University labs and hobbyists keep asking us for a four-wheel robot that they can drive over WiFi, on rough ground as well as indoors, and program themselves. It has to send back live video, and the camera should see all the way round, and at least 60 degrees up and down, while the robot stands still. People will fix their own gear on top, up to 11.3 kg of it, in places that we can't predict, and they shouldn't have to drill anything. Expect grass, gravel, paving, rain and puddle splash, but no wading.

It should do 1 m/s, turn on the spot, and get up short 20 degree banks with the full load. Leave 80 mm free under the belly. It's a 24 V machine that runs for two hours at an average of 80 W, and it must charge without being opened. If the commands stop coming, it has to stop. Keep it within 800 mm long, 650 wide and 400 high, and under 25 kg without the payload, so that two people can lift it into a car.

We'd build about 150 a year, to order, and I want each one to cost us no more than $1,400 in parts and labour. Remember what we are: a small sheet-metal and machine shop. There's no money for moulds or press dies, and our folds are only good to about 0.3 mm. Customers will repair these at their own bench, so don't build anything that has to come back to us.

The designer's answer:

**What the ground and the load ask**

I set 19 kg as the mass aim. Adding up the pieces gives more: body and motor mounts 4.0, lid, rails and bridge 3.1, batteries 4.5, gearmotors 2.2, electronics 0.8, wheel sets 6.4, camera head 0.3, together 21.3 kg. I use that for the loads. With 11.3 kg on top it is 32.6 kg, or 80 N a wheel.

The 20 degree bank needs 320 N × sin 20° = 109 N, plus about 30 N of rolling drag on grass. That is 139 N × 0.127 m / 4 = 4.4 N m a wheel.

**Turning without steering**

Steered front wheels would need links and pivots, and couldn't turn on the spot. Skid steering needs neither, but the tyres scrub. With a track of 483 and a wheelbase of 470, 0.70 of the scrubbing force lies along the wheel's rolling direction. At a friction of 0.8 the torque is 0.8 × 80 N × 0.70 × 0.127 m = 5.7 N m loaded, and 3.7 N m empty.

One motor a side with chains would have to give twice that, and adds sprockets and tensioners. I use four 42 mm planetary gearmotors, one on each wheel: 78 rpm, 1.9 N m rated and 5.7 N m peak. On 254 mm tyres they give 1.04 m/s. Loaded turns on grippy paving use all of the peak, so nothing is left over there.

**A tub sized by its contents**

A 200 mm wheel would put the underside of a 45 mm motor at 77.5 mm, already below the 80 mm limit without a floor. A bought 254 mm pneumatic wheel puts the axle at 127, and the floor can lie at 90.

Two drives end to end, with encoders and walls, take 357 mm, so the tub is 368 wide. Batteries standing up would need 94 mm; on their sides they need 65. With foam, strap and room under the lid, the tub becomes 79 high. The wheelbase leaves room for the batteries in the middle, the controller ahead of them and the motor driver behind.

The tub is folded from 3.18 mm 5052 aluminium. The same thickness in steel would add about 5.7 kg and take the robot to 27 kg. Its corners are welded shut against splash.

**One bearing a wheel, and why it needs two**

Each axle runs in one sealed flanged bearing in the side wall, and the gearhead is the second support. Two bearings in the mount would spare the gearhead. But with a rigid joint to the motor that makes three supports in a row, so each drive would also need a flexible coupling. The cost aim decides for one.

The price is wear. The wheel's middle is 58 mm outside the bearing and the gearhead's face 50 mm inside. With the payload in the middle, and less the wheel set's own weight, 64 N × 58 / 50 = 74 N reaches the gearhead, against a limit of about 80 N. A skid turn adds 46 N × 127 / 50 = 117 N. The gearmotors are therefore wearing parts. Together that is 191 N: the second bearing and the coupling must go in after all, at a cost in money and width.

The two moments add to about 9.6 N m at the bearing, and in the 12.66 mm S355 axle 9.6 N m / 199 mm³ = 48 MPa, against 355 MPa yield. Fatigue, with bumps, has still to be worked out at the lock screw's pocket and the welded 11 mm spigot.

A folded motor bracket would carry our 0.3 mm scatter into the shaft line. A short piece of box section has parallel sides. The bearing's flange centres it on the wall, and two spring pins set the motor plate on its other side. A turned steel collar joins motor shaft and axle. One set screw passes through a slot in the axle onto the motor's flat and carries the torque. A second screw stands in a pocket, so the wheel stays on even if that screw slackens. Collars on both sides of the bearing keep the wheel's thrust off the gearhead.

**A deck for unknown equipment**

A grid of tapped holes would fix the positions and let water in. Two 25.4 mm T-slot rails, 552 long and 250 apart, take a nut anywhere. They are screwed to a folded lid that rests on the tub's rim and on four posts. If the whole payload lands halfway along one rail, 59 mm from one side of the tub and 309 from the other, 111 N × 59 × 309 / 368 = 5.5 N m bends the 2.5 mm sheet. Over a 100 mm strip that is 53 MPa, against about 160 MPa yield. That holds at rest; bumps and overhanging gear must be added to the sum.

**The camera head**

A head mounted straight on a servo would hang on the servo's bearing, and its leads would wind round the outside. Instead a hollow shaft runs in two bearings, one in a bridge over the rails and one in a plate hung below it. The 9.5 mm bore passes the camera's plug, which is 9.0 mm across its corners. A two-turn servo drives the shaft through 17 and 34 teeth, which gives 180 degrees each way.

The tilting part weighs about 0.1 kg, with its centre of mass at most 43 mm from the axis: 0.04 N m, against 0.5 N m rated. Pan lifts nothing on level ground and needs about 0.02 N m on a 30 degree slope, against 0.6 N m. The tilt servo sits in a folded base 0.4 mm wider than itself, and the idler disc opposite its horn can slide 0.5 mm each way. Both forks therefore fit at our bending scatter.

**Power and leads**

Two 12 V 8 Ah lead-acid batteries in series hold 192 Wh. Lithium would be lighter, but the mass limit is met without it and it costs more. Yet at 3.3 A lead-acid gives about 70% of its label, 134 Wh, so lithium iron phosphate must replace it: 2 × 12.8 V × 8 Ah = 205 Wh. A three-pin socket in the rear wall charges each battery by itself.

Supply runs through a 30 A fuse and the main switch to a two-channel driver, one channel a side, limited to 12.5 A each. A single jammed wheel could draw a whole channel's current, so each motor has a thermal protector in one lead. The driver stops the motors when commands cease.

The head's leads pass the hollow shaft and a slit grommet, with slack below for lifting the lid. The metal lid would screen the router, so its aerial stands outside.

**Making 150 a year**

Nothing needs a mould or die. Sheet parts are laser-cut and folded. Bearing seats are finished afterwards, because a fold would move them. Shafts, collars and spacers are turned, hubs and pan plates milled, the gears hobbed. Wheels, motors, rail stock and all electronics but two small boards are bought.

**Assembly and repair**

The tub gets its studs, switch and socket first. Each motor is built onto its mount at the bench, with the drive screw set on the flat in plain view, then lowered in and bolted from outside. The axle, with its wheel on, slides in through the bearing. Batteries, boards and wiring follow, and the lid with rails and head closes it.

To change a gearmotor, take off the lid, back out the drive collar's screws, pull the wheel set, undo two bolts, unsolder two leads and cut the protector's tie; a front motor's encoder is unplugged too. The mount comes out with the motor and is moved to the new one. For the pan servo, unplug its lead under the lid and take the bridge off its rails; the pan unit stays together.

**Check against the brief**

- Size: met. 724 long, 567 wide over the tyres, and 352 high, or 359 at the worst tilt, against 800, 650 and 400.
- Mass under 25 kg: met at 21.3 kg, though over my own aim of 19.
- Belly clearance: met, 90 mm against 80.
- Speed: met with fresh batteries, 1.04 m/s at the rated 78 rpm; missed as they run down. 1 m/s needs 23.1 V, and lead-acid ends near 21 V, or 0.91 m/s. Lithium iron phosphate stays near 25 V until almost empty, which should cure this if the new gearmotors are no slower; to be tested on low batteries.
- Turning on the spot: met for short turns when empty, 3.7 N m against 5.7 peak; not shown with full payload on loose ground, where the drag has to be measured; missed with full payload on grippy paving, where it must turn in arcs. It needs gearmotors with more peak torque, and a driver limit, thermal protectors, fuse, fuse holder and main switch to match.
- Bank of 20 degrees: 4.4 N m against 5.7 peak, for short climbs only; grip and uneven wheel loads to be tested.
- Payload of 11.3 kg without drilling: fixing is met by the T-slots, strength only at rest; the gearheads exceed their side-load limit in turns, over bumps and when the payload sits well off centre.
- Driving, programming and live video over WiFi: an 8-bit controller board, router, video server and camera are on board; software and range are to be tested.
- View: met with a clear deck, 180 degrees each way and 75 up and down. The lens is only 137 mm above the rails, so taller equipment hides part of the view. Within 400 mm the head can rise only about 40 mm more, so we must ask the buyer how tall the gear will be.
- Two hours at 80 W: missed, at about 1.7 hours. It needs 160 of 192 Wh, and lead-acid gives less than its label at 3.3 A.
- 24 V, and charging while closed: met.
- Stop on lost commands: the driver does it; the controller's response to lost WiFi is to be tested. There is no mechanical brake and no emergency stop beyond the main switch. It could hit someone or roll off a bank: it needs spring-applied motor brakes that also close when the commands stop and, on top, a stop button that cuts the current to motors and brakes alike.
- Rain and splash: to be tested. The floor is welded tight, but the lid has only a skirt, because lead-acid batteries must vent. Its ten screw holes need sealing washers, and the servos, camera and main switch, all exposed, need splash-proof types.
- Bench repair: met, with a soldering iron for the motors and a drift for the pressed-in bearings.
- $1,400: not costed. Single bearings, lead-acid, bought wheels and the absence of moulds serve it. The changes give up the first two.

**Next**

The model that follows has none of these changes yet; 1 to 3 hold up its release.

1. Size motors, brakes and bearings together and redraw the drives, within 650 mm over the tyres.
2. Fit the stop button and try it on a loaded bank.
3. Pick batteries whose cut-offs pass the motors' peak current and, fresh off the charger, what braking feeds back. Check that 205 Wh also covers holding the brakes open.
4. Add up mass and cost again.

design.py (build123d, millimetres) builds the pieces and their assembly, and ends with product, the parts list, where each made piece names the folder of its shop programs. Its other words: bodies: what moves as one, the first standing still; joins: how the copies of a body hold; joints: a tree, each at 0 in the pose drawn; holds_by: the pair that keeps a setting, or hand, or load; couples: gears, screws, belts and cables; rolls: how it runs on the floor; cables: drawn only; order: each copy with the way it comes from, and how far; show: about six seconds of the product at work; along: threaded on before the wire is fixed; carries: the load of its use; yearly: how many are made in a year; spec: the ratings, loads, sizes and flows of such a product; drives: what moves each axis; tools: tool points with their payload. Part 1 of 3:

FILE: design.py
"""Four-wheel all-terrain WiFi robot: a folded aluminium tub on four directly driven wheels, with a pan-tilt camera on its lid.

The nose points to -y. Left and right are as seen from in front.
"""

import functools
import math

from build123d import *


# ---------------------------------------------------------------- stock and holes
PLATE, PLATE_BEND = 3.18, 4  # tub and motor plates: thickness, inside radius
SHEET, SHEET_BEND = 2.5, 3  # lid, bridge and strap
THIN, THIN_BEND = 2, 2  # tilt base and tilt bracket
CLEAR = {2: 2.3, 3: 3.4, 4: 4.5, 5: 5.5, 6: 6.6, 8: 8.5}  # clearance holes by screw size
CLINCH = {3: (4.2, 6.3, 1.5), 6: (8.7, 11, 4)}  # self-clinching nuts: hole, body, height
PITCH = {2: 0.4, 3: 0.5, 4: 0.7, 5: 0.8, 6: 1, 8: 1.25}

# ---------------------------------------------------------------- wheels
WHEELBASE, TRACK = 470, 483
TYRE_D, TYRE_W = 254, 82
TYRE_WALL = 4  # carcass
CROWN_R, CROWN_ANGLE, SHOULDER_R, SHOULDER_ANGLE = 50, 36, 25, 40
TREAD_DEPTH, TREAD_PITCHES, TREAD_ROWS, ROW_ANGLE, GROOVE, NOTCH = 2.5, 36, 4, 13, 2.2, 2.8  # tread blocks without draft
RIB_RING_R, RIB_PITCH, RIBS = 105.5, 2, 4
NUB_D, NUBS = 1.6, [(72, 38), (80, 41.5), (93, 42)]  # three rings of moulding nubs on each wall: radius, and height from the middle plane
BEAD_D, RIM_W, RIM_D, RIM_T, RIM_HOLE = 101.6, 55, 130, 1.5, 30
WHEEL_PCD = 72
VALVE_R, VALVE_Z, VALVE_D, VALVE_TURN, CAP_FLUTES = 36, 9, 6, -14, 16
AXLE_Z = TYRE_D / 2
CORNERS = {"front left": (-1, -1), "front right": (1, -1), "rear left": (-1, 1), "rear right": (1, 1)}
WHEEL_ANGLES = (72, 23, 235, 40)

# ---------------------------------------------------------------- tub and lid
GROUND_CLEARANCE = 90
TUB_W, TUB_L, TUB_H = 368, 570, 79
SEAM_GAP, RELIEF, EAR_LIFT = 0.2, 0.6, 0.8  # corner seams and relief slits, all welded shut; drawn without their beads
LID_GAP, SKIRT = 3, 28
LID_W, LID_L = TUB_W + 2 * (LID_GAP + SHEET), TUB_L + 2 * (LID_GAP + SHEET)
FLOOR_Z, RIM_Z = GROUND_CLEARANCE + PLATE, GROUND_CLEARANCE + TUB_H
LID_Z = RIM_Z + SHEET
POST_AF, POST_L, POST_THREAD, POST_DRILLED = 12, TUB_H - PLATE, 15, 18  # lid posts
POSTS = [(sx * 168, sy * 170) for sx, sy in CORNERS.values()]
SWITCH_X, SOCKET_X, PANEL_Z = 0, 43, 131  # in the rear wall, below the skirt
SWITCH_HOLE, SOCKET_HOLE = 12.2, 16.2
SWITCH_DEPTH, SWITCH_LUG_X, SWITCH_LUG_L, LEVER_PIVOT, LEVER_THROW = 20, 4.75, 8, 7.8, 13
SOCKET_L, SOCKET_PIN_R, SOCKET_PIN_END = 11.5, 3.8, 12
HOOP_W, HOOP_H, HOOP_DEPTH, HOOP_CORNER = 96, 33, 30, 6  # guard under and beside switch and socket; the lever ends 4 inside it
HOOP_X, HOOP_Z = (SWITCH_X + SOCKET_X) / 2, PANEL_Z - 22
HOOP_TAB_PITCH, HOOP_TAB_HOLE = 50, 3.8  # two tabs locate it for welding
REAR_HOLES = [((SWITCH_X, PANEL_Z), SWITCH_HOLE), ((SOCKET_X, PANEL_Z), SOCKET_HOLE),
              *(((HOOP_X + side * HOOP_TAB_PITCH / 2, HOOP_Z + SHEET / 2), HOOP_TAB_HOLE) for side in (-1, 1))]
GROMMET_AT, GROMMET_HOLE, GROMMET_PITCH, THIN_LEAD = (0, -100), 20, 4, 2.2  # three thin leads pass side by side
WASHER_T = 0.5  # wave washers under the lid screws, pressed flat
AERIAL_AT, AERIAL_HOLE, AERIAL_H, AERIAL_LEAN = (0, 258), 6.5, 101, 8

# ---------------------------------------------------------------- wheel drives; these places are distances from the middle plane
BEARING_BORE, BEARING_D, BEARING_W, BEARING_FLANGE_D, BEARING_FLANGE = 12.7, 28.575, 7.94, 31.1, 1.6  # flanged ball bearing FR8, 1/2 x 1 1/8 x 5/16 inch
INNER_RING_D, INNER_RING_OUT = 17, 0.4
SHAFT_D, PAN_SHAFT_D = BEARING_BORE - 0.04, BEARING_BORE  # the axles slide into their bearings; the pan shaft is a push fit
METAL_SEAT, ACETAL_SEAT, SLIP_SEAT = BEARING_D - 0.02, BEARING_D - 0.06, BEARING_D + 0.1  # two press fits and a slip fit
COLLAR_D, COLLAR_W = 25.4, 11
TUBE_W, TUBE_H, TUBE_L, TUBE_WALL, TUBE_CORNER = 44.45, 50.8, 76, 3.18, 0.4  # box section 1 3/4 x 2 x 1/8 inch
RECESS_D, RECESS, TUBE_HOLE = BEARING_FLANGE_D + 0.05, BEARING_FLANGE + 0.1, 25  # the bearing's flange centres the tube, and is shut in between tube and wall
TUBE_WINDOW, TUBE_WINDOW_R = 34, 4.5  # clears the drive collar and the motor screws' heads
MOUNT_BOLTS = [(-28, 0), (28, 0)]
PLATE_SCREWS = [(sx * 31, sy * 16) for sx, sy in CORNERS.values()]
PLATE_PINS, PIN_D, PIN_L = [(-31, 0), (31, 0)], 3, 10  # spring pins set the plate to the tube, metal on metal
GEARHEAD_D, GEARHEAD_L, MOTOR_D, MOTOR_L, FLUX_RING_D = 42, 45.9, 42.4, 66, 45
PILOT_D, PILOT_PLAY, PILOT_H, PILOT_FLATS, MOTOR_PCD, MOTOR_TAP = 25, 0.08, 2, 23, 35, 6  # face of the 42 mm gearmotor
MOTOR_SHAFT_D, MOTOR_SHAFT_L, FLAT_L, FLAT_AF = 7.98, 22, 12, 7
TAG_Y, TAG_L, TAG_EYE, ENCODER_L, ENCODER_NOTCH = 11, 9, 6, 16, 3.6
PROTECTOR, PROTECTOR_ANGLE, TIE_W, TIE_T = (5, 9, 32), 45, 3.6, 1.2  # a sleeved thermal protector is tied to each motor
WALL_X = TUB_W / 2
TUBE_X = WALL_X - PLATE - TUBE_W
MOTOR_X = TUBE_X - PLATE
MOTOR_END_X = MOTOR_X - GEARHEAD_L - MOTOR_L
PROTECTOR_X = MOTOR_END_X + 43
SET_SCREW_X = MOTOR_X + MOTOR_SHAFT_L - FLAT_L / 2
RING_X = WALL_X - PLATE - BEARING_FLANGE - INNER_RING_OUT  # inner face of the wheel bearing's inner ring
OUTER_COLLAR_X = RING_X + BEARING_W + 2 * INNER_RING_OUT + COLLAR_W / 2
SLEEVE_D, SLEEVE_L, SLEEVE_HEAD, SLEEVE_LIP = 25, 41.5, 30, 4  # the drive collar reaches from the motor's shaft to the inner ring
SLEEVE_X = RING_X - SLEEVE_L
LOCK_SCREW_X = SLEEVE_X + SLEEVE_HEAD - 5
FLANGE_T, FLANGE_LOBE_R, FLANGE_WAIST_R, FLANGE_HOLE = 4, 9.5, 25, 11.2
FLANGE_X = TRACK / 2 - RIM_T - FLANGE_T
AXLE_X, AXLE_L, AXLE_BORE, AXLE_BORE_L, AXLE_LEAD_IN = SLEEVE_X + SLEEVE_LIP, 104, 8, 15, 0.8
AXLE_SLOT, AXLE_SLOT_L, AXLE_SLOT_FLOOR = 6.2, 9, 2.3  # open to the axle's end
SCREW_TIP_R = FLAT_AF - MOTOR_SHAFT_D / 2  # the motor's flat and the floor of the axle's pocket
SPIGOT_D, SPIGOT_L = 11, AXLE_X + AXLE_L - FLANGE_X  # its shoulder sets the flange square for welding

# ---------------------------------------------------------------- rails and bridge
RAIL, RAIL_L, RAIL_X = 25.4, 552, 125  # 10-series T-slot profile
SLOT_W, SLOT_LIP, SLOT_ROOM, RAIL_CORE, RAIL_WEB, RAIL_BORE, RAIL_CORNER = 6.5, 2.2, 14.6, 9, 2.3, 5.2, 1.6
RAIL_LINES, RAIL_LINE_W, RAIL_LINE_DEPTH = (6, 9), 0.8, 0.3
RAIL_SCREWS = [(sx * RAIL_X, y) for sx in (-1, 1) for y in (-200, 0, 200)]
RAIL_TOP_Z = LID_Z + RAIL
BRIDGE_W, BRIDGE_DEPTH, BRIDGE_H, BRIDGE_TOP_W, BRIDGE_ANGLE, BRIDGE_CORNER = 276, 89, 41.5, 139, 47, 6
BRIDGE_SETBACK = 9  # the feet stand this far behind the top
FOOT_SCREWS = [(sx * RAIL_X, BRIDGE_SETBACK + sy * 34) for sx, sy in CORNERS.values()]
BRIDGE_Z = RAIL_TOP_Z + BRIDGE_H

# ---------------------------------------------------------------- pan unit
PAN_Y = -211
PAN_PLATE_W, PAN_PLATE_L, PAN_PLATE_CORNER, TOP_PLATE_T, LOW_PLATE_T = 106, 84, 2, 2.5, 5
STANDOFFS = [(sx * 47, sy * 35) for sx, sy in CORNERS.values()]
STANDOFF_L, STANDOFF_SPACER = 20, 4
HUB_D, HUB_T, HUB_BOSS_D, HUB_BOSS, HUB_SLIT, HUB_RELIEF = 32, 8, 15.9, 1, 2, 11
HUB_PITCH, HUB_LOBE_R, HUB_FILLET = 25.4, 4, 1.7  # four lobes, each with its screw
HUB_SCREWS = [(sx * HUB_PITCH / 2, sy * HUB_PITCH / 2) for sx, sy in CORNERS.values()]
PINCH_X, PINCH_SEAT, HUB_EAR = -20.3, -6, 24
MODULE, GEAR_TEETH, PINION_TEETH, BACKLASH = 1.5, 34, 17, 0.1
GEAR_T, PINION_T, GEAR_BORE, PINION_BORE, GEAR_SINK = 5.5, 5, 16, 6.5, 6.8
SPACER_D, SPACER_L, SPACER_NOSE, SPACER_BORE = 25, 6.5, 0.6, 13  # lifts the gear hub's ears 0.5 over the pinion
PAN_SHAFT_BORE = 9.5  # passes the camera's JST PH plug (7.8 x 4.5), and then the servo's (7.9 x 2.6) beside that lead
GUARD_D, GUARD_T, GUARD_BORE, GUARD_FLARE = 44, 4, PAN_SHAFT_BORE, 2
PAN_SERVO_ANGLE = 160
GEAR_CENTRES = MODULE * (GEAR_TEETH + PINION_TEETH) / 2
PINION_AT = (GEAR_CENTRES * math.cos(math.radians(PAN_SERVO_ANGLE)), GEAR_CENTRES * math.sin(math.radians(PAN_SERVO_ANGLE)))
ACCESS_HOLE = 8  # to the horn's screw, so that the pan servo can be changed with only the bridge taken off its rails
SERVO_L, SERVO_W, SERVO_AXIS, SERVO_UP, SERVO_DOWN, SERVO_BOSS = 40, 20, 10, 9.5, 26.7, 1  # standard-size servo
SERVO_EARS, SERVO_EAR_T, SERVO_HOLES = 54.5, 2.5, (49.5, 10)
SERVO_MIDDLE = (PINION_AT[0], PINION_AT[1] + SERVO_AXIS - SERVO_L / 2)
SERVO_SCREWS = [(SERVO_MIDDLE[0] + sx * SERVO_HOLES[1] / 2, SERVO_MIDDLE[1] + sy * SERVO_HOLES[0] / 2) for sx, sy in CORNERS.values()]
SERVO_WINDOW, WINDOW_R = (SERVO_W + 1, SERVO_L + 1), 2.2
HORN_D, HORN_T, HORN_H, HORN_PCD = 20, 2.5, 5.25, 14
TOP_PLATE_Z = BRIDGE_Z + TOP_PLATE_T  # upper face
LOW_PLATE_Z = BRIDGE_Z - SHEET - STANDOFF_SPACER - STANDOFF_L - LOW_PLATE_T  # under face
TOP_HUB_Z = TOP_PLATE_Z + BEARING_FLANGE + INNER_RING_OUT + HUB_BOSS + HUB_T  # plain face of each hub
LOW_HUB_Z = LOW_PLATE_Z - BEARING_FLANGE - INNER_RING_OUT - HUB_BOSS - HUB_T
SPACER_Z = LOW_PLATE_Z - BEARING_FLANGE + BEARING_W + INNER_RING_OUT
GEAR_Z = SPACER_Z + SPACER_L
GEAR_HUB_Z = GEAR_Z + GEAR_T + HUB_T
PAN_SHAFT_L = TOP_HUB_Z - LOW_HUB_Z - 0.4
PAN_SERVO_Z = LOW_PLATE_Z - SERVO_EAR_T
PINION_Z = PAN_SERVO_Z + SERVO_UP + SERVO_BOSS + HORN_H
HUB_ANGLES = {"top": 0, "gear": 150, "low": 130}

# ---------------------------------------------------------------- tilt unit and camera
TILT_RISE, TILT_SERVO_W, TILT_SERVO_TOP = 39.5, 40.5, 10
BRACKET_DEPTH, BRACKET_EYE, BRACKET_H = 22, 7.5, 22.5
BASE_H, BASE_CORNER, BASE_EYE_Z, BASE_CABLE_HOLE = 30, 4, 19.5, 11
BASE_FLOOR = HUB_PITCH + 2 * HUB_LOBE_R
BASE_PLAY = 0.4  # more than the brake's 0.3 scatter; the servo's screws spring each leg in with about 40 N
IDLER_FLOAT = 0.5  # the idler disc slides so far each way on its pin: it is pushed in while the bracket goes on, and follows the leg
SERVO_EDGE, HORN_EDGE = 1, 0.5  # lead-ins for both forks
BASE_W = TILT_SERVO_W + BASE_PLAY + 2 * THIN
HORN_X = (TILT_SERVO_W + IDLER_FLOAT) / 2 + HORN_H
BRACKET_W = 2 * (HORN_X + THIN)
CAMERA_D, HOOD_D, CAMERA_REAR, CAMERA_STEP, CAMERA_FRONT, LEDS = 29.95, 28, 37, 12, 34, 10
CLAMP_D, CLAMP_BORE, CLAMP_T, CLAMP_BASE_W, CLAMP_RISE, CLAMP_FILLET = 35, 30, 9.5, 33, 20.5, 2.2
LUG_X, LUG_W, LUG_SCREW_X, CLAMP_SLIT = 26, 12, 22, 2  # pinch lugs
CLAMP_SCREW_X, CLAMP_TAP = 12.5, 7  # depth of thread
CLIP_AT, CLIP_ANGLE, CLIP_L, CLIP_T = (-20, 4), 60, 24, 1.5  # the eye behind the bracket
TILT_Z = TOP_HUB_Z + TILT_RISE
CAMERA_Z = TILT_Z + BRACKET_H + CLAMP_RISE

# ---------------------------------------------------------------- batteries and electrics
BATTERY_L, BATTERY_W, BATTERY_H = 151, 65, 94  # 12 V 8 Ah block, lying on its side
TERMINAL_Y, TERMINAL_Z = 62, 22
PAD_T, PAD_SQUEEZE = 5, 1.6  # foam under the batteries
BATTERY_Z = FLOOR_Z + PAD_T - PAD_SQUEEZE + BATTERY_W / 2
STRAP_W, STRAP_FOOT, STRAP_PLAY = 50.8, 26, SHEET_BEND
STRAP_STUDS = [(sx * (BATTERY_H + 19), sy * 15) for sx, sy in CORNERS.values()]
STOP_D, STOP_H, STOP_BORE, STOP_PLAY = 12, 10, 6.4, 0.1  # sleeves that float 0.7 on M5 studs, are pushed up to the batteries and then locked
BATTERY_STOPS = [(sx * BATTERY_H / 2, sy * ((BATTERY_L + STOP_D) / 2 + STOP_PLAY)) for sx, sy in CORNERS.values()]
PCB, BOARD_SPACER, EAR_T = 1.6, 5, 2
BOARD_Z = FLOOR_Z + BOARD_SPACER
DRIVER_AT, DRIVER_SIZE, DRIVER_PITCH = (-20, 140), (65, 80), 9.5  # places of all boards and units
DRIVER_HOLES = [(sx * 28, sy * 22) for sx, sy in CORNERS.values()]
REGULATORS_AT, REGULATOR_SIZE = [(-98, 172), (-98, 122)], (64, 40)
REGULATOR_HOLES = [(-27, -15), (27, 15)]
ROUTER_AT, SERVER_AT, UNIT_SIZE = (104, 158), (104, -158), (84, 70, 26)
UNIT_HOLES = [(-49, 0), (49, 0)]
PORT_Z, LAN_X, POWER_X, COAX_X = 13, (34, 18), -8, -28
PLUG_L, PLUG_D = 18, 10
BNC_JACK, BNC_PLUG, SMA_JACK, SMA_PLUG = (9.6, 14), (14.5, 28), (6.35, 8), (9, PLUG_L)  # diameter and length: BNC for video, RP-SMA for the aerial
FUSES_AT, FUSE_HOLDER = [(-155, 115), (36, 125), (155, 40), (-155, 40)], (14, 36, 20)  # main, regulators, and the two charging leads
FUSE_HOLES = [(-14, 0), (14, 0)]
STACK_AT, CONTROLLER_SIZE, ETHERNET_L = (-8, -140), (101.6, 53.3), 68.6  # turned half round, with its sockets toward the middle
CONTROLLER_NUTS = [(66, 7.6), (66, 35.6), (96.5, 2.5)]  # the Mega format's three holes that have room for an M3 nut
CONTROLLER_RESTS = [(14, 2.5), (15.2, 50.8)]  # here the board only lies on stud and spacer
CONTROLLER_HOLES = [*CONTROLLER_NUTS, *CONTROLLER_RESTS, (90.2, 50.8)]
PIN_PITCH = 2.54
HEADERS = [(23.88, 50.8, 8), (45.72, 50.8, 8), (33.02, 2.54, 6), (50.8, 2.54, 6)]  # first pin and number of pins: the usual shield pattern
MEGA_HEADERS = [(18.8, 50.8, 10), (45.72, 50.8, 8), (68.58, 50.8, 8), (27.94, 2.54, 8), (50.8, 2.54, 8), (73.66, 2.54, 8)]
MEGA_DOUBLE_HEADERS = [(95.25, 29.21, 18), (64.9, 27.94, 3)]  # middle and number of rows
SOCKET_H, STACK_PITCH, JACK_AT, JACK = 8.5, 16.3, (7, 38), (20, 16, 13.5)
INTERFACE_X, INTERFACE_Y, INTERFACE_RISE = (20, 110), (-12, 65), 35
INTERFACE_HOLES = [(x, y) for x in (25, 105) for y in (-7, 60)]
INTERFACE_PLUGS = {"supply": (103, 27), "pan": (38, 26), "tilt": (38, 37), "driver": (50, 60), "relays": (54, -6), "left encoder": (63, 60), "right encoder": (37, 60)}
RELAY_AT, RELAY_SIZE, RELAY_PITCH = (-143, -76), (62, 92), 17.5
RELAY_HOLES = [(sx * 26, sy * 41) for sx, sy in CORNERS.values()]
RELAY_TERMINAL_X = 25
RELAY_PLUGS = {"controller": (-26, 0), "12 V in": (RELAY_TERMINAL_X, 4.4 - 1.5 * RELAY_PITCH), "camera": (RELAY_TERMINAL_X, -4.6 - 1.5 * RELAY_PITCH), "video": (15, -40)}
BOARD_HOLE, BOARD_CORNER = 3.2, 2  # screw holes and corners of all boards
HOLDER_Y, HOLDER_Z, HOLDER_ROOM, HOLDER_WALL = 35, 140, (24, 7), 1.5  # cable holders on the side walls
LID_HOLDER_Y = -135  # and one on the lid


def around(centre, holes, turned=False):
    """The holes of a unit that stands at centre."""
    way = -1 if turned else 1
    return [(centre[0] + way * x, centre[1] + way * y) for x, y in holes]


BOARD_NUTS = [*around(DRIVER_AT, DRIVER_HOLES), *around(REGULATORS_AT[0], REGULATOR_HOLES), *around(REGULATORS_AT[1], REGULATOR_HOLES),
              *around(RELAY_AT, RELAY_HOLES), *around(STACK_AT, CONTROLLER_NUTS, turned=True)]
BOARD_STUDS = BOARD_NUTS + around(STACK_AT, CONTROLLER_RESTS, turned=True)
UNIT_STUDS = [*around(ROUTER_AT, UNIT_HOLES), *around(SERVER_AT, UNIT_HOLES), *(hole for at in FUSES_AT for hole in around(at, FUSE_HOLES))]
STANDOFF_STUDS = around(STACK_AT, INTERFACE_HOLES, turned=True)
SMALL_STUDS, LARGE_STUDS = BOARD_STUDS + UNIT_STUDS + STANDOFF_STUDS, STRAP_STUDS + POSTS

UP, DOWN = (Align.CENTER, Align.CENTER, Align.MIN), (Align.CENTER, Align.CENTER, Align.MAX)


# ================================================================ sketches that several pieces share
def polar(radius, angle, centre=(0, 0)):
    return centre[0] + radius * math.cos(math.radians(angle)), centre[1] + radius * math.sin(math.radians(angle))


def circle_of(diameter, start=45):
    """Four holes on a circle."""
    return [polar(diameter / 2, start + 90 * k) for k in range(4)]


def bent_strip(corners, thickness, radius):
    """Section of a strip whose middle line runs through the corners, bent to that inside radius."""
    points = [Vector(*p) for p in corners]
    ways = [(b - a).normalized() for a, b in zip(points, points[1:])]
    lefts = [Vector(-way.Y, way.X) * (thickness / 2) for way in ways]
    mitres = [lefts[0], *((lefts[k] + lefts[k + 1]) / (1 + ways[k].dot(ways[k + 1])) for k in range(len(ways) - 1)), lefts[-1]]
    with BuildSketch() as strip:
        Polygon(*[p - m for p, m in zip(points, mitres)], *[p + m for p, m in zip(points, mitres)][::-1], align=None)
        for point, mitre, before, after in zip(points[1:], mitres[1:], ways, ways[1:]):
            inward = mitre if before.cross(after).Z > 0 else -mitre
            fillet(strip.vertices().sort_by_distance(point + inward)[0], radius)
            fillet(strip.vertices().sort_by_distance(point - inward)[0], radius + thickness)
    return strip.sketch


def channel(width, height, thickness):
    """Middle line of a U, by its outside sizes."""
    half = (width - thickness) / 2
    return [(-half, height), (-half, thickness / 2), (half, thickness / 2), (half, height)]


def tray_side(length, height, thickness, radius):
    """The flat part of a tray's side wall, with its two ears."""
    bend = thickness + radius
    with BuildSketch() as side:
        Rectangle(length, height, align=(Align.CENTER, Align.MIN))
        fillet(side.vertices().group_by(Axis.Y)[0], bend)
        Rectangle(length, 2 * (thickness + EAR_LIFT), mode=Mode.SUBTRACT)
        Rectangle(length - 2 * bend, 2 * bend, mode=Mode.SUBTRACT)
    return side.sketch


def folded_tray(width, length, height, thickness, radius):
    """A box folded from one blank. Each side wall ends in ears that cover the end walls' edges and reach down to the floor.
    The four corners are TIG welded from rim to floor, slits included, and so are watertight."""
    flat_x, flat_y = width / 2 - thickness - radius, length / 2 - thickness - radius
    with BuildPart() as tray:
        with BuildSketch(Plane.YZ):  # floor and end walls
            add(bent_strip(channel(length, height, thickness), thickness, radius))
        extrude(amount=width / 2 - thickness - SEAM_GAP, both=True)
        with BuildSketch():
            with GridLocations(2 * (flat_x + radius), 0, 2, 1):
                Rectangle(2 * radius, 2 * flat_y)
            with GridLocations(2 * flat_x + 2 * thickness, 2 * flat_y - RELIEF, 2, 2):
                SlotOverall(3 * thickness, RELIEF)
        extrude(amount=thickness, mode=Mode.SUBTRACT)
        with BuildSketch(Plane.XZ):  # side walls
            add(bent_strip(channel(width, height, thickness), thickness, radius))
        extrude(amount=flat_y - RELIEF, both=True)
        with BuildSketch(Plane.YZ.offset(width / 2), Plane.YZ.offset(thickness - width / 2)):
            add(tray_side(length, height, thickness, radius))
        extrude(amount=-thickness)
    return tray.part


def spur_gear(teeth):
    """Involute outline, 20 degree pressure angle, with a tooth on +x."""
    pitch_r = MODULE * teeth / 2
    base_r, tip_r, root_r = pitch_r * math.cos(math.radians(20)), pitch_r + MODULE, pitch_r - 1.25 * MODULE

    def involute(radius):
        pressure = math.acos(min(base_r / radius, 1))
        return math.degrees(math.tan(pressure) - pressure)

    def half_tooth(radius):
        return 90 / teeth - math.degrees(BACKLASH / 2 / pitch_r) + involute(pitch_r) - involute(radius)

    low_r = max(base_r, root_r + 0.6 * MODULE)
    radii = [low_r, (low_r + pitch_r) / 2, pitch_r, (pitch_r + tip_r) / 2, tip_r]
    foot = half_tooth(low_r) + math.degrees(0.2 * MODULE / root_r)  # the hob leaves a blend at the root
    with BuildLine() as tooth:
        for side in (-1, 1):
            flank = [polar(r, side * half_tooth(r)) for r in radii]
            ThreePointArc(polar(root_r, side * foot), polar((root_r + low_r) / 2, side * (0.85 * half_tooth(low_r) + 0.15 * foot)), flank[0])
            ThreePointArc(*flank[:3])
            ThreePointArc(*flank[2:])
        RadiusArc(polar(tip_r, half_tooth(tip_r)), polar(tip_r, -half_tooth(tip_r)), tip_r)
        Line(polar(root_r, foot), polar(root_r, 360 / teeth - foot))
    return Face(Wire([edge.transformed(rotate=(0, 0, 360 * k / teeth)) for k in range(teeth) for edge in tooth.edges()]))


# ================================================================ chassis
def make_tub():
    with BuildPart() as tub:
        add(folded_tray(TUB_W, TUB_L, TUB_H, PLATE, PLATE_BEND))
        with BuildSketch(Plane.YZ):
            with Locations((0, AXLE_Z - GROUND_CLEARANCE)), GridLocations(WHEELBASE, 0, 2, 1):
                Circle(METAL_SEAT / 2)  # seat of the FR8 bearing
                with Locations(*MOUNT_BOLTS):
                    Circle(CLEAR[6] / 2)
        extrude(amount=TUB_W, both=True, mode=Mode.SUBTRACT)
        with BuildSketch(Plane.XZ):
            for (x, z), diameter in REAR_HOLES:
                with Locations((x, z - GROUND_CLEARANCE)):
                    Circle(diameter / 2)
        extrude(amount=-TUB_L, mode=Mode.SUBTRACT)
        with BuildSketch():  # seats of the flush clinch studs
            with Locations(*SMALL_STUDS):
                Circle(3 / 2)
            with Locations(*LARGE_STUDS, *BATTERY_STOPS):
                Circle(5 / 2)
        extrude(amount=PLATE, mode=Mode.SUBTRACT)
    return tub.part


def make_switch_guard():
    """A bent strip that stands on edge on the rear wall, at y = 0."""
    with BuildPart() as guard:
        with BuildSketch(Plane.XZ):
            add(bent_strip(channel(HOOP_W, HOOP_H, SHEET), SHEET, SHEET_BEND))
        extrude(amount=-HOOP_DEPTH)
        fillet(guard.edges().filter_by(Axis.X).group_by(Axis.Z)[-1].group_by(Axis.Y)[-1], HOOP_CORNER)
        with GridLocations(HOOP_TAB_PITCH, 0, 2, 1):
            Box(SHEET, SHEET, SHEET, align=(Align.CENTER, Align.MAX, Align.MIN))
    return guard.part


LID_HOLES = [*((at, CLEAR[5]) for at in POSTS), *((at, CLEAR[6]) for at in RAIL_SCREWS), (GROMMET_AT, GROMMET_HOLE), (AERIAL_AT, AERIAL_HOLE)]


def make_lid():
    """Built with its top face on z = 0 and the skirt upward."""
    with BuildPart() as lid:
        add(folded_tray(LID_W, LID_L, SKIRT, SHEET, SHEET_BEND))
        with BuildSketch():
            for at, diameter in LID_HOLES:
                with Locations(at):
                    Circle(diameter / 2)
        extrude(amount=SHEET, mode=Mode.SUBTRACT)
    return lid.part


def make_lid_post():
    with BuildPart() as post:
        with BuildSketch():
            RegularPolygon(POST_AF / 2, 6, major_radius=False)
        extrude(amount=POST_L)
        with Locations(Plane.XY.offset(POST_L), Plane.XY.reverse()):
            Cylinder(5 / 2, POST_THREAD, align=DOWN, mode=Mode.SUBTRACT)  # M5 at both ends
            Cylinder((5 - PITCH[5]) / 2, POST_DRILLED, align=DOWN, mode=Mode.SUBTRACT)
    return post.part


def strap_line():
    """Middle line of the battery strap."""
    leg, top = BATTERY_H + STRAP_PLAY + SHEET / 2, BATTERY_Z + BATTERY_W / 2 - FLOOR_Z + SHEET / 2
    right = [(leg, top), (leg, SHEET / 2), (leg + STRAP_FOOT, SHEET / 2)]
    return [(-x, z) for x, z in right[::-1]] + right


def make_battery_strap():
    with BuildPart() as strap:
        with BuildSketch(Plane.XZ):
            add(bent_strip(strap_line(), SHEET, SHEET_BEND))
        extrude(amount=STRAP_W / 2, both=True)
        fillet(strap.edges().filter_by(Axis.Z).group_by(Axis.X)[0] + strap.edges().filter_by(Axis.Z).group_by(Axis.X)[-1], SHEET_BEND)
        with Locations(*STRAP_STUDS):
            Cylinder(CLEAR[5] / 2, SHEET, align=UP, mode=Mode.SUBTRACT)
    return strap.part


def make_battery_pad():
    with BuildPart() as pad:
        with BuildSketch():
            RectangleRounded(2 * BATTERY_H, BATTERY_L, 5)
        extrude(amount=PAD_T)
    return pad.part


def rail_outline():
    """Corners (x, y, radius) of the T-slot section, one face after the other."""
    face, lip, core, web = RAIL / 2, RAIL / 2 - SLOT_LIP, RAIL_CORE / 2, RAIL_WEB / math.sqrt(2)
    half = [(core, core - web, 0.5), (SLOT_ROOM / 2 + web, SLOT_ROOM / 2, 0.5), (lip, SLOT_ROOM / 2, 0.5), (lip, SLOT_W / 2, 0.6), (face, SLOT_W / 2, 0.6)]
    for line in RAIL_LINES:
        half += [(face, line - RAIL_LINE_W / 2, 0), (face - RAIL_LINE_DEPTH, line, 0), (face, line + RAIL_LINE_W / 2, 0)]
    side = [(x, -y, r) for x, y, r in half[::-1]] + half + [(face, face, RAIL_CORNER)]
    return [(x * c - y * s, x * s + y * c, r) for c, s in ((1, 0), (0, 1), (-1, 0), (0, -1)) for x, y, r in side]


def make_rail():
    corners = rail_outline()
    with BuildPart() as rail:
        with BuildSketch() as section:
            Polygon(*[(x, y) for x, y, _ in corners], align=None)
            for radius in {r for _, _, r in corners if r}:
                fillet([section.vertices().sort_by_distance((x, y, 0))[0] for x, y, r in corners if r == radius], radius)
            Circle(RAIL_BORE / 2, mode=Mode.SUBTRACT)
        extrude(amount=RAIL_L / 2, both=True)
    return rail.part


def bridge_line():
    """Middle line of the bridge."""
    top, foot = BRIDGE_H - SHEET / 2, SHEET / 2
    knee = BRIDGE_TOP_W / 2 + (top - foot) / math.tan(math.radians(BRIDGE_ANGLE))
    right = [(BRIDGE_TOP_W / 2, top), (knee, foot), (BRIDGE_W / 2, foot)]
    return [(-x, z) for x, z in right[::-1]] + right


def make_bridge():
    shoulder, knee = (Vector(x, 0, z) for x, z in bridge_line()[3:5])
    leg = Plane(shoulder, x_dir=knee - shoulder, z_dir=(knee - shoulder).cross(Vector(0, 1, 0)))
    bend = (SHEET_BEND + SHEET / 2) * math.tan(math.radians(BRIDGE_ANGLE / 2))
    edge = [(-BRIDGE_W, 0), (bend, 0), ((knee - shoulder).length - bend, BRIDGE_SETBACK), (BRIDGE_W, BRIDGE_SETBACK)]
    with BuildPart() as bridge:
        with BuildSketch(Plane.XZ):
            add(bent_strip([(0, shoulder.Z), *bridge_line()[3:]], SHEET, SHEET_BEND))
        extrude(amount=BRIDGE_DEPTH, both=True)
        with BuildSketch(leg):  # the legs lean forward
            Polygon(*[(u, v - BRIDGE_DEPTH / 2) for u, v in edge], *[(u, v + BRIDGE_DEPTH / 2) for u, v in edge[::-1]], align=None)
        extrude(amount=BRIDGE_W, both=True, mode=Mode.INTERSECT)
        fillet(bridge.edges().filter_by(Axis.Z).group_by(Axis.X)[-1], BRIDGE_CORNER)
        mirror(about=Plane.YZ)
        with BuildSketch():
            Circle(METAL_SEAT / 2)  # seat of the FR8 bearing
            with Locations(*STANDOFFS):
                Circle(CLEAR[4] / 2)
            with Locations(*FOOT_SCREWS):
                Circle(CLEAR[6] / 2)
            with Locations(PINION_AT):
                Circle(ACCESS_HOLE / 2)
        extrude(amount=BRIDGE_H, mode=Mode.SUBTRACT)
    return bridge.part


# ================================================================ wheel drive; z is the axle, pointing outward
def make_motor_tube():
    with BuildPart() as tube:
        with BuildSketch(Plane.YZ):
            with Locations((0, TUBE_W / 2)):
                RectangleRounded(TUBE_H, TUBE_W, TUBE_CORNER)
                Rectangle(TUBE_H - 2 * TUBE_WALL, TUBE_W - 2 * TUBE_WALL, mode=Mode.SUBTRACT)
        extrude(amount=TUBE_L / 2, both=True)
        with BuildSketch(Plane.XY.offset(TUBE_W)):
            Circle(TUBE_HOLE / 2)
            with Locations(*MOUNT_BOLTS):
                Circle(CLINCH[6][0] / 2)
        extrude(amount=-TUBE_WALL, mode=Mode.SUBTRACT)
        with Locations((0, 0, TUBE_W)):
            Cylinder(RECESS_D / 2, RECESS, align=DOWN, mode=Mode.SUBTRACT)  # takes the flange of the FR8 bearing
        with BuildSketch():
            RectangleRounded(TUBE_WINDOW, TUBE_WINDOW, TUBE_WINDOW_R)
            with Locations(*PLATE_SCREWS):
                Circle(CLINCH[3][0] / 2)
            with Locations(*PLATE_PINS):
                Circle(PIN_D / 2)
        extrude(amount=TUBE_WALL, mode=Mode.SUBTRACT)
        chamfer(tube.edges().filter_by(GeomType.CIRCLE).group_by(Axis.Z)[-1].sort_by(SortBy.RADIUS)[-1], 0.3)
    return tube.part


def motor_plate_blank(bore):
    with BuildSketch() as blank:
        RectangleRounded(TUBE_L, TUBE_H, 2)
        Circle(bore / 2, mode=Mode.SUBTRACT)
        with Locations(*circle_of(MOTOR_PCD)):
            Circle(CLEAR[4] / 2, mode=Mode.SUBTRACT)
        with Locations(*PLATE_SCREWS):
            Circle(CLEAR[3] / 2, mode=Mode.SUBTRACT)
    return blank.sketch


def make_motor_plate():
    with BuildPart() as plate:
        extrude(motor_plate_blank(PILOT_D), amount=PLATE)  # the bore centres the gearhead's pilot
        with Locations(*PLATE_PINS):
            Hole(PIN_D / 2)
    return plate.part


def make_drive_collar():
    """Its lip centres it on the motor's shaft and stops the axle; its nose takes the wheel's outward pull to the bearing's inner ring."""
    with BuildPart() as collar:
        Cylinder(SLEEVE_D / 2, SLEEVE_HEAD, align=UP)
        Cylinder(INNER_RING_D / 2, SLEEVE_L, align=UP)
        Hole(AXLE_BORE / 2)
        with Locations((0, 0, SLEEVE_L)):
            Hole(BEARING_BORE / 2, SLEEVE_L - SLEEVE_LIP)
        levels = collar.edges().filter_by(GeomType.CIRCLE).group_by(Axis.Z)
        chamfer([*levels[0], levels[-2].sort_by(SortBy.RADIUS)[-1], levels[-1].sort_by(SortBy.RADIUS)[0]], 0.5)
        with BuildSketch(Plane.YZ):
            with Locations((0, SET_SCREW_X - SLEEVE_X), (0, LOCK_SCREW_X - SLEEVE_X)):
                Circle(6 / 2)  # M6
        extrude(amount=SLEEVE_D, mode=Mode.SUBTRACT)
    return collar.part


def make_axle():
    mouth = AXLE_SLOT / 2 + AXLE_LEAD_IN
    with BuildPart() as axle:
        Cylinder(SHAFT_D / 2, AXLE_L - SPIGOT_L, align=UP)
        chamfer(axle.edges().sort_by(Axis.Z)[0], AXLE_LEAD_IN)
        Cylinder(SPIGOT_D / 2, AXLE_L, align=UP)
        Cylinder(AXLE_BORE / 2, AXLE_BORE_L, align=UP, mode=Mode.SUBTRACT)  # slides over the 8 mm motor shaft
        chamfer([axle.edges().group_by(Axis.Z)[0].sort_by(SortBy.RADIUS)[0], *axle.edges().group_by(Axis.Z)[-1]], 0.5)
        with BuildSketch(Plane.YZ.offset(AXLE_SLOT_FLOOR)):  # the slot slides over the drive screw, and so turns the pocket under the lock screw
            SlotCenterToCenter(2 * AXLE_SLOT_L, AXLE_SLOT, rotation=90)
            Rectangle(mouth * math.sqrt(2), mouth * math.sqrt(2), rotation=45)
        extrude(amount=SHAFT_D, mode=Mode.SUBTRACT)
        with BuildSketch(Plane.YZ.offset(SCREW_TIP_R)):
            with Locations((0, LOCK_SCREW_X - AXLE_X)):
                Circle(CLEAR[6] / 2)  # the lock screw stands in this pocket: the wheel stays on even if it slackens
        extrude(amount=SHAFT_D, mode=Mode.SUBTRACT)
    return axle.part


def make_axle_flange():
    with BuildPart() as flange:
        with BuildSketch() as outline:
            Circle(FLANGE_WAIST_R)
            for angle in (45, 135):
                SlotCenterToCenter(WHEEL_PCD, 2 * FLANGE_LOBE_R, rotation=angle)
            fillet(outline.vertices().filter_by(lambda v: abs(math.hypot(v.X, v.Y) - FLANGE_WAIST_R) < 0.01 and abs(v.Y) > 1), 14)
            Circle(FLANGE_HOLE / 2, mode=Mode.SUBTRACT)
            with Locations(*circle_of(WHEEL_PCD)):
                Circle(CLEAR[8] / 2, mode=Mode.SUBTRACT)
        extrude(amount=FLANGE_T)
    return flange.part


def tread_section(depth):
    """The tyre's crown and shoulders, so deep under the tread blocks' faces."""
    crown = (TYRE_D / 2 - CROWN_R, 0)
    with BuildSketch() as section:
        with BuildLine():
            CenterArc(crown, CROWN_R - depth, -CROWN_ANGLE, 2 * CROWN_ANGLE)
            outer = CenterArc(polar(CROWN_R - SHOULDER_R, CROWN_ANGLE, crown), SHOULDER_R - depth, CROWN_ANGLE, SHOULDER_ANGLE)
            inner = CenterArc(polar(CROWN_R - SHOULDER_R, -CROWN_ANGLE, crown), SHOULDER_R - depth, -CROWN_ANGLE, -SHOULDER_ANGLE)
            Line(outer @ 1, inner @ 1)
        make_face()
    return section.sketch


def tread_block(row):
    """A diamond with a notch in each side; in the outermost row it runs on into a shoulder lug with two sipes."""
    lug = row == TREAD_ROWS - 1
    r, z = polar(CROWN_R, row * ROW_ANGLE, (TYRE_D / 2 - CROWN_R, 0))
    along, across = math.pi * r / TREAD_PITCHES - 0.7 * GROOVE, math.radians(ROW_ANGLE) * CROWN_R - 0.7 * GROOVE
    out_r, out_z = polar(1, row * ROW_ANGLE)
    with BuildPart() as block:
        with BuildSketch(Plane.XZ):
            add(tread_section(0))
        revolve(axis=Axis.Z)
        with BuildSketch(Plane((r, 0, z), x_dir=(0, 1, 0), z_dir=(out_r, 0, out_z))):
            if lug:
                Polygon((0, -across), (along, 0), (along - 0.6, 15), (0.6 - along, 15), (-along, 0), align=None)
                with Locations((0, 12)), GridLocations(3.6, 0, 2, 1):
                    Rectangle(1.2, 9, mode=Mode.SUBTRACT)
            else:
                Polygon((along, 0), (0, across), (-along, 0), (0, -across), align=None)
            for u, v in ((-1, -1), (1, -1)) if lug else CORNERS.values():
                with Locations((u * along / 2, v * across / 2)):
                    Rectangle(2 * NOTCH, GROOVE, rotation=45 * u * v, mode=Mode.SUBTRACT)
        extrude(amount=11 if lug else 5, both=True, mode=Mode.INTERSECT)
    return block.part


def tyre_room(gap):
    """Section of the room inside the tyre, less a gap."""
    seat = BEAD_D / 2 + gap
    with BuildSketch() as room:
        with BuildLine():
            wall = ThreePointArc((seat + 14, RIM_W / 2 - TYRE_WALL - gap), (88, TYRE_W / 2 - TYRE_WALL - gap), (108, 29 - gap))
            ThreePointArc(wall @ 1, (117 - gap, 15), (TYRE_D / 2 - TREAD_DEPTH - TYRE_WALL - gap, 0))
            Polyline(wall @ 0, (seat, RIM_W / 2 - 2 * TYRE_WALL - gap), (seat, 0), (TYRE_D / 2 - TREAD_DEPTH - TYRE_WALL - gap, 0))
        make_face()
        mirror(about=Plane.XZ)
    return room.sketch


def make_tyre():
    step, seat, side = 360 / TREAD_PITCHES, BEAD_D / 2, RIM_W / 2
    ribs = [(RIB_RING_R - RIB_PITCH * (k + part), TYRE_W / 2 - 2.2 + 0.35 * k - drop) for k in range(RIBS) for part, drop in ((0, 0), (0.7, 0.4))]
    with BuildPart() as pitch:
        with BuildSketch(Plane.XZ):
            with BuildLine():
                ring = Polyline((RIB_RING_R, 0), *ribs)
                wall = ThreePointArc(ring @ 1, (84, TYRE_W / 2), (RIM_D / 2 + 5, side + 7.5))
                Polyline(wall @ 1, (RIM_D / 2 + 4, side + 7.5), (RIM_D / 2 + 1.5, side + 3), (RIM_D / 2 - 2, side), (seat + 4, side), (seat, side - 4), (seat, 0), ring @ 0)
            make_face()
            mirror(about=Plane.XZ)
            add(tread_section(TREAD_DEPTH))
        revolve(axis=Axis.Z)
        blocks = [tread_block(row) for row in range(TREAD_ROWS)]
        add([Rot(Z=step * (k + row % 2 / 2)) * Rot(X=flip) * block for row, block in enumerate(blocks) for flip in (0, 180)[:1 + bool(row)] for k in (0, 1)[:2 - row % 2]])
        with BuildSketch(Plane.XZ):
            add(tyre_room(0))
        revolve(axis=Axis.Z, mode=Mode.SUBTRACT)
        Cylinder(TYRE_D, TYRE_D, arc_size=step, align=(Align.MIN, Align.MIN, Align.CENTER), mode=Mode.INTERSECT)
    skins, cuts = [], [Plane.XZ, Plane.XZ.reverse(), Plane.XZ.rotated((0, 0, step)), Plane.XZ.rotated((0, 0, step)).reverse()]
    for radius, height in NUBS:
        with BuildPart() as nubbed:
            add(pitch.part)
            with Locations(*[(*polar(radius, step / 2), way * (height - NUB_D)) for way in (-1, 1)]):
                Cylinder(NUB_D / 2, 2 * NUB_D)
        skins.append(nubbed.faces().filter_by(lambda face: not any(face.is_coplanar(cut) for cut in cuts)))
    return Solid(Shell([face.transformed(rotate=(0, 0, k * step)) for k in range(TREAD_PITCHES) for face in skins[k % len(NUBS)]]))


def make_inner_tube():
    with BuildPart() as tube:
        with BuildSketch(Plane.XZ):
            add(tyre_room(0.2))
            add(tyre_room(1.4), mode=Mode.SUBTRACT)
        revolve(axis=Axis.Z)
        with Locations(Location((BEAD_D / 2, 0, VALVE_Z), (0, 90, 0))):
            Cylinder(VALVE_D / 2, 6, mode=Mode.SUBTRACT)
    return tube.part


def make_valve():
    with BuildPart() as valve:
        with BuildLine(Plane.XZ) as path:
            FilletPolyline((BEAD_D / 2 + 2, VALVE_Z), (VALVE_R, VALVE_Z), (VALVE_R, VALVE_Z + 12), radius=4)
        with BuildSketch(Plane.YZ.offset(BEAD_D / 2 + 2)):
            with Locations((0, VALVE_Z)):
                Circle(VALVE_D / 2)
        sweep(path=path.wire())
    return valve.part


def make_valve_cap():
    with BuildPart() as cap:
        Cylinder(4.6, 11, align=UP)
        fillet(cap.edges().sort_by(Axis.Z)[-1], 1.5)
        Cylinder(VALVE_D / 2, 5, align=UP, mode=Mode.SUBTRACT)
        with PolarLocations(4.6, CAP_FLUTES):
            Box(0.7, 0.7, 9, align=UP, mode=Mode.SUBTRACT)
    return cap.part


def rim_half(outer):
    """A pressed half of the rim. The outer one has a collar round its centre hole, and the valve's hole."""
    barrel, flange = (BEAD_D - RIM_T) / 2, (RIM_W + RIM_T) / 2
    centre = [(RIM_HOLE / 2, 8), (RIM_HOLE / 2, RIM_T / 2)] if outer else [(RIM_HOLE / 2, RIM_T / 2)]
    with BuildPart() as rim:
        with BuildSketch(Plane.XZ):
            add(bent_strip([*centre, (barrel, RIM_T / 2), (barrel, flange), (RIM_D / 2 - 3, flange), (RIM_D / 2, flange + 3.2)], RIM_T, 2.5))
        revolve(axis=Axis.Z)
        with Locations(*circle_of(WHEEL_PCD)):
            Cylinder(CLEAR[8] / 2, RIM_T, align=UP, mode=Mode.SUBTRACT)
        if outer:
            with Locations(Rot(Z=VALVE_TURN) * Location((barrel, 0, VALVE_Z), (0, 90, 0))):
                Cylinder(VALVE_D / 2 + 1, 6, mode=Mode.SUBTRACT)
    return rim.part


def make_outer_rim():
    return rim_half(outer=True)


def make_inner_rim():
    return rim_half(outer=False)


def make_bearing_outer_ring():
    """With its balls and seals; the flange's under face lies on z = 0."""
    with BuildPart() as ring:
        Cylinder(BEARING_FLANGE_D / 2, BEARING_FLANGE, align=UP)
        Cylinder(BEARING_D / 2, BEARING_W - BEARING_FLANGE, align=DOWN)
        chamfer(ring.edges().sort_by(Axis.Z)[0], 0.4)
        Cylinder(INNER_RING_D / 2 + 0.05, 2 * BEARING_W, mode=Mode.SUBTRACT)
        with Locations((0, 0, BEARING_FLANGE), (0, 0, BEARING_FLANGE - BEARING_W)):
            Cylinder(BEARING_D / 2 - 2, 0.6, mode=Mode.SUBTRACT)  # the seals lie below the faces
    return ring.part


def make_bearing_inner_ring():
    with BuildPart() as ring:
        with Locations((0, 0, BEARING_FLANGE - BEARING_W / 2)):
            Cylinder(INNER_RING_D / 2, BEARING_W + 2 * INNER_RING_OUT)
            Hole(BEARING_BORE / 2)
    return ring.part


def make_collar():
    with BuildPart() as collar:
        Cylinder(COLLAR_D / 2, COLLAR_W)
        Hole(BEARING_BORE / 2)
        chamfer(collar.edges().filter_by(GeomType.CIRCLE), 0.4)
        with BuildSketch(Plane.YZ):
            Circle(6 / 2)
        extrude(amount=COLLAR_D, mode=Mode.SUBTRACT)
    return collar.part


def make_gearhead():
    with BuildPart() as head:
        Cylinder(GEARHEAD_D / 2, GEARHEAD_L, align=DOWN)
        chamfer(head.edges().sort_by(Axis.Z)[-1], 0.8)
        with BuildSketch(Plane.XY.offset(-6), Plane.XY.offset(5 - GEARHEAD_L)):  # seams of front cover, ring gear and motor flange
            Circle(GEARHEAD_D / 2)
            Circle(GEARHEAD_D / 2 - 0.3, mode=Mode.SUBTRACT)
        extrude(amount=-0.4, mode=Mode.SUBTRACT)
        with BuildSketch():
            Circle((PILOT_D - PILOT_PLAY) / 2)
            Rectangle(PILOT_D, PILOT_FLATS, mode=Mode.INTERSECT)
        extrude(amount=PILOT_H)
        with Locations(*circle_of(MOTOR_PCD)):
            Cylinder(4 / 2, MOTOR_TAP, align=DOWN, mode=Mode.SUBTRACT)
        Cylinder(MOTOR_SHAFT_D / 2 + 0.03, 24, mode=Mode.SUBTRACT)
    return head.part


def make_motor():
    """Its rear face lies on z = 0."""
    with BuildPart() as motor:
        Cylinder(MOTOR_D / 2, MOTOR_L, align=UP)
        fillet(motor.edges().sort_by(Axis.Z)[-1], 3)
        with Locations((0, 0, 26)):
            Cylinder(FLUX_RING_D / 2, 34, align=UP)
        with Locations((0, 0, 18)), PolarLocations(MOTOR_D / 2, 4):
            Box(6, 14, 6, mode=Mode.SUBTRACT)  # cooling slots
        Cylinder(8.5, 5, align=DOWN)
        Cylinder(2.5, 8, align=DOWN)
        with GridLocations(2 * TAG_Y, 0, 2, 1):
            Box(0.5, 4.8, TAG_L, align=DOWN)
    return motor.part


def make_motor_shaft():
    with BuildPart() as shaft:
        with Locations((0, 0, MOTOR_SHAFT_L)):
            Cylinder(MOTOR_SHAFT_D / 2, MOTOR_SHAFT_L + 12, align=DOWN)
        chamfer(shaft.edges().sort_by(Axis.Z)[-1], 0.4)
        with Locations((FLAT_AF, 0, MOTOR_SHAFT_L)):
            Box(MOTOR_SHAFT_D, MOTOR_SHAFT_D, FLAT_L, align=DOWN, mode=Mode.SUBTRACT)
    return shaft.part


def make_encoder():
    """A cap over the motor's tags. The motor's leads are soldered to the tags and leave by two notches; the keyed four-way socket is the encoder's alone."""
    with BuildPart() as encoder:
        Cylinder(GEARHEAD_D / 2, ENCODER_L, align=DOWN)
        fillet(encoder.edges().sort_by(Axis.Z)[0], 1.5)
        Cylinder(GEARHEAD_D / 2 - 2, ENCODER_L - 4, align=DOWN, mode=Mode.SUBTRACT)
        with Locations((0, GEARHEAD_D / 2 - 0.5, -ENCODER_L / 2)):
            Box(12.4, 3, 6)
        with BuildSketch(Plane.XZ):
            with GridLocations(2 * TAG_Y, 0, 2, 1):
                SlotCenterToCenter(2 * TAG_EYE, ENCODER_NOTCH, rotation=90)
        extrude(amount=-GEARHEAD_D, mode=Mode.SUBTRACT)
    return encoder.part


def make_motor_protector():
    """It lies along the motor, whose axis is z; a lead leaves each end."""
    thickness, width, length = PROTECTOR
    with BuildPart() as protector:
        with BuildSketch():
            with Locations(((FLUX_RING_D + thickness) / 2, 0)):
                SlotOverall(width, thickness, rotation=90)
        extrude(amount=length / 2, both=True)
    return protector.part


def tie_outline(more):
    """A band drawn tight round motor and protector, and so much more."""
    large, small = FLUX_RING_D / 2 + more, PROTECTOR[0] / 2 + more
    x, y = (FLUX_RING_D + PROTECTOR[0]) / 2, (PROTECTOR[1] - PROTECTOR[0]) / 2
    angle = math.degrees(math.atan2(y, x) + math.acos((large - small) / math.hypot(x, y)))
    with BuildSketch() as outline:
        with BuildLine():
            for side in (-1, 1):
                corner = CenterArc((x, side * y), small, 0, side * angle)
                Line(corner @ 1, polar(large, side * angle))
            Line((x + small, -y), (x + small, y))
            CenterArc((0, 0), large, angle, 360 - 2 * angle)
        make_face()
    return outline.sketch


def make_motor_tie():
    with BuildPart() as tie:
        with BuildSketch():
            add(tie_outline(TIE_T))
            add(tie_outline(0), mode=Mode.SUBTRACT)
        extrude(amount=TIE_W / 2, both=True)
        with Locations((-FLUX_RING_D / 2, 0, 0)):
            Box(4.6, 6.4, 6.2, align=(Align.MAX, Align.CENTER, Align.CENTER))  # ratchet head
    return tie.part


# ================================================================ pan unit
def make_top_plate():
    with BuildPart() as plate:
        with BuildSketch():
            RectangleRounded(PAN_PLATE_W, PAN_PLATE_L, PAN_PLATE_CORNER)
            Circle(SLIP_SEAT / 2, mode=Mode.SUBTRACT)  # the FR8 bearing passes, and centres the plate
            with Locations(*STANDOFFS):
                Circle(CLEAR[4] / 2, mode=Mode.SUBTRACT)
            with Locations(PINION_AT):
                Circle(ACCESS_HOLE / 2, mode=Mode.SUBTRACT)
        extrude(amount=TOP_PLATE_T)
        chamfer(plate.edges().filter_by(GeomType.CIRCLE).group_by(Axis.Z)[-1].sort_by(SortBy.RADIUS)[-1], 0.3)
    return plate.part

def make_low_plate():
    with BuildPart() as plate:
        with BuildSketch():
            RectangleRounded(PAN_PLATE_W, PAN_PLATE_L, PAN_PLATE_CORNER)
            Circle(ACETAL_SEAT / 2, mode=Mode.SUBTRACT)  # seat of the FR8 bearing
            with Locations(*STANDOFFS):
                Circle(CLEAR[4] / 2, mode=Mode.SUBTRACT)
            with Locations(SERVO_MIDDLE):
                RectangleRounded(*SERVO_WINDOW, WINDOW_R, mode=Mode.SUBTRACT)
            with Locations(*SERVO_SCREWS):
                Circle(CLEAR[3] / 2, mode=Mode.SUBTRACT)
        extrude(amount=LOW_PLATE_T)
        chamfer(plate.edges().filter_by(GeomType.CIRCLE).group_by(Axis.Z)[0].sort_by(SortBy.RADIUS)[-1], 0.3)
    return plate.part


def make_pan_shaft():
    with BuildPart() as shaft:
        Cylinder(PAN_SHAFT_D / 2, PAN_SHAFT_L, align=UP)
        Hole(PAN_SHAFT_BORE / 2)  # the head's leads run through
        chamfer(shaft.edges().filter_by(GeomType.CIRCLE), 0.4)
    return shaft.part


def hub_outline():
    """A disc with four lobes, and a pair of ears for the pinch screw."""
    with BuildSketch() as outline:
        Circle(HUB_D / 2)
        for angle in (45, 135):
            SlotCenterToCenter(HUB_PITCH * math.sqrt(2), 2 * HUB_LOBE_R, rotation=angle)
        Rectangle(HUB_EAR, -2 * PINCH_SEAT, align=(Align.MAX, Align.CENTER))
        fillet(outline.vertices().filter_by(lambda v: math.hypot(v.X, v.Y) < HUB_D / 2 + 0.01 and abs(v.Y) > 1), HUB_FILLET)
        fillet(outline.vertices().group_by(Axis.X)[0], 0.5)
    return outline.sketch


def make_clamp_hub():
    """Its plain face lies on z = 0, the disc and the boss below."""
    with BuildPart() as hub:
        with BuildSketch():
            add(hub_outline())
        extrude(amount=-HUB_T)
        Cylinder(HUB_BOSS_D / 2, HUB_T + HUB_BOSS, align=DOWN)
        Hole(BEARING_BORE / 2)
        chamfer(hub.edges().filter_by(GeomType.CIRCLE).group_by(Axis.Z)[0].sort_by(SortBy.RADIUS)[0], 0.3)
        with BuildSketch():
            SlotCenterPoint(((HUB_RELIEF - HUB_EAR) / 2, 0), (HUB_RELIEF, 0), HUB_SLIT)
            with Locations(*HUB_SCREWS):
                Circle(3 / 2)  # M3
        extrude(amount=-HUB_T - HUB_BOSS, mode=Mode.SUBTRACT)
        with Locations(Location((PINCH_X, 0, -HUB_T / 2), (90, 0, 0))):
            Cylinder(CLEAR[3] / 2, -PINCH_SEAT, align=UP, mode=Mode.SUBTRACT)
            Cylinder(3 / 2, -PINCH_SEAT, align=DOWN, mode=Mode.SUBTRACT)  # M3 beyond the slit
    return hub.part


def make_pan_gear():
    with BuildPart() as gear:
        with BuildSketch():
            add(spur_gear(GEAR_TEETH))
            Circle(GEAR_BORE / 2, mode=Mode.SUBTRACT)  # centres on the hub's boss
        extrude(amount=GEAR_T)
        with Locations(Plane.XY.rotated((180, 0, 0))), Locations(*HUB_SCREWS):
            CounterSinkHole(CLEAR[3] / 2, GEAR_SINK / 2, counter_sink_angle=90)
    return gear.part


def make_pan_pinion():
    with BuildPart() as pinion:
        with BuildSketch():
            add(spur_gear(PINION_TEETH))
            Circle(PINION_BORE / 2, mode=Mode.SUBTRACT)
            with Locations(*circle_of(HORN_PCD, 0)):
                Circle(CLEAR[2] / 2, mode=Mode.SUBTRACT)
        extrude(amount=PINION_T)
    return pinion.part


def make_gear_spacer():
    with BuildPart() as spacer:
        with Locations((0, 0, SPACER_L)):
            Cylinder(SPACER_D / 2, SPACER_L - SPACER_NOSE, align=DOWN)
        Cylinder(INNER_RING_D / 2, SPACER_L, align=UP)  # the nose bears on the inner ring only
        Hole(SPACER_BORE / 2)
    return spacer.part


def make_cable_guard():
    with BuildPart() as guard:
        Cylinder(GUARD_D / 2, GUARD_T, align=UP)
        Hole(GUARD_BORE / 2)
        chamfer(guard.edges().filter_by(GeomType.CIRCLE).group_by(Axis.Z)[-1].sort_by(SortBy.RADIUS)[0], GUARD_FLARE)  # leads leave over this flare
        with Locations(*HUB_SCREWS):
            Hole(CLEAR[3] / 2)
    return guard.part


def make_pan_servo():
    """The ears' under face lies on z = 0; the output is the z axis, and the long end points to -y."""
    middle = SERVO_AXIS - SERVO_L / 2
    with BuildPart() as case:
        with BuildSketch(Plane.XY.offset(-SERVO_DOWN)):
            with Locations((0, middle)):
                RectangleRounded(SERVO_W, SERVO_L, 1.5)
        extrude(amount=SERVO_DOWN + SERVO_UP)
        fillet(case.edges().group_by(Axis.Z)[0], 1.2)
        with BuildSketch(Plane.XY.offset(-3), Plane.XY.offset(5 - SERVO_DOWN)):  # seams of lid and floor
            with Locations((0, middle)):
                Rectangle(SERVO_W + 1, SERVO_L + 1)
                RectangleRounded(SERVO_W - 0.5, SERVO_L - 0.5, 1.3, mode=Mode.SUBTRACT)
        extrude(amount=0.3, mode=Mode.SUBTRACT)
        with BuildSketch():
            with Locations((0, middle)):
                RectangleRounded(SERVO_W - 1, SERVO_EARS + 2, 1.5)
                with GridLocations(SERVO_HOLES[1], SERVO_HOLES[0], 2, 2):
                    Circle(CLEAR[3] / 2, mode=Mode.SUBTRACT)
        extrude(amount=SERVO_EAR_T)
        with Locations((0, 0, SERVO_UP)):
            Cylinder(6.5, SERVO_BOSS, align=UP)
        with Locations((0, 0, SERVO_UP + SERVO_BOSS)):
            Hole(3.03, 4)
        with Locations((0, SERVO_AXIS, 5 - SERVO_DOWN)):
            Box(6, 4, 4)  # the lead's boot
    return case.part


def make_servo_horn():
    """Output spline, round horn and its screw; the horn's face lies on z = 0."""
    with BuildPart() as horn:
        Cylinder(HORN_D / 2, HORN_T, align=DOWN)
        chamfer(horn.edges().sort_by(Axis.Z)[-1], HORN_EDGE)
        Cylinder(4.5, HORN_H - 0.3, align=DOWN)
        Cylinder(3, HORN_H + 4, align=DOWN)
        with Locations(*circle_of(HORN_PCD, 0)):
            Hole(2 / 2)
        Hole(3, 2)
        with Locations((0, 0, -2)):
            Cylinder(2.6, 1.8, align=UP)
        Box(3, 0.7, 2.4, mode=Mode.SUBTRACT)
        Box(0.7, 3, 2.4, mode=Mode.SUBTRACT)
    return horn.part


# ================================================================ tilt unit and camera
def make_tilt_base():
    with BuildPart() as base:
        with BuildSketch(Plane.XZ):
            add(bent_strip(channel(BASE_W, BASE_H, THIN), THIN, THIN_BEND))
        extrude(amount=BRACKET_DEPTH / 2, both=True)
        fillet(base.edges().filter_by(Axis.X).group_by(Axis.Z)[-1], BASE_CORNER)
        with BuildSketch():  # the floor widens over the hub's lobes
            RectangleRounded(BASE_FLOOR, BASE_FLOOR, HUB_LOBE_R)
        extrude(amount=THIN)
        with BuildSketch(Plane.YZ):
            with Locations((0, BASE_EYE_Z)):
                Circle(BRACKET_EYE / 2)
                with Locations(*circle_of(HORN_PCD, 0)):
                    Circle(CLEAR[2] / 2)
        extrude(amount=BASE_W, both=True, mode=Mode.SUBTRACT)
        with BuildSketch():
            Circle(BASE_CABLE_HOLE / 2)
            with Locations(*HUB_SCREWS):
                Circle(CLEAR[3] / 2)
        extrude(amount=THIN, mode=Mode.SUBTRACT)
    return base.part
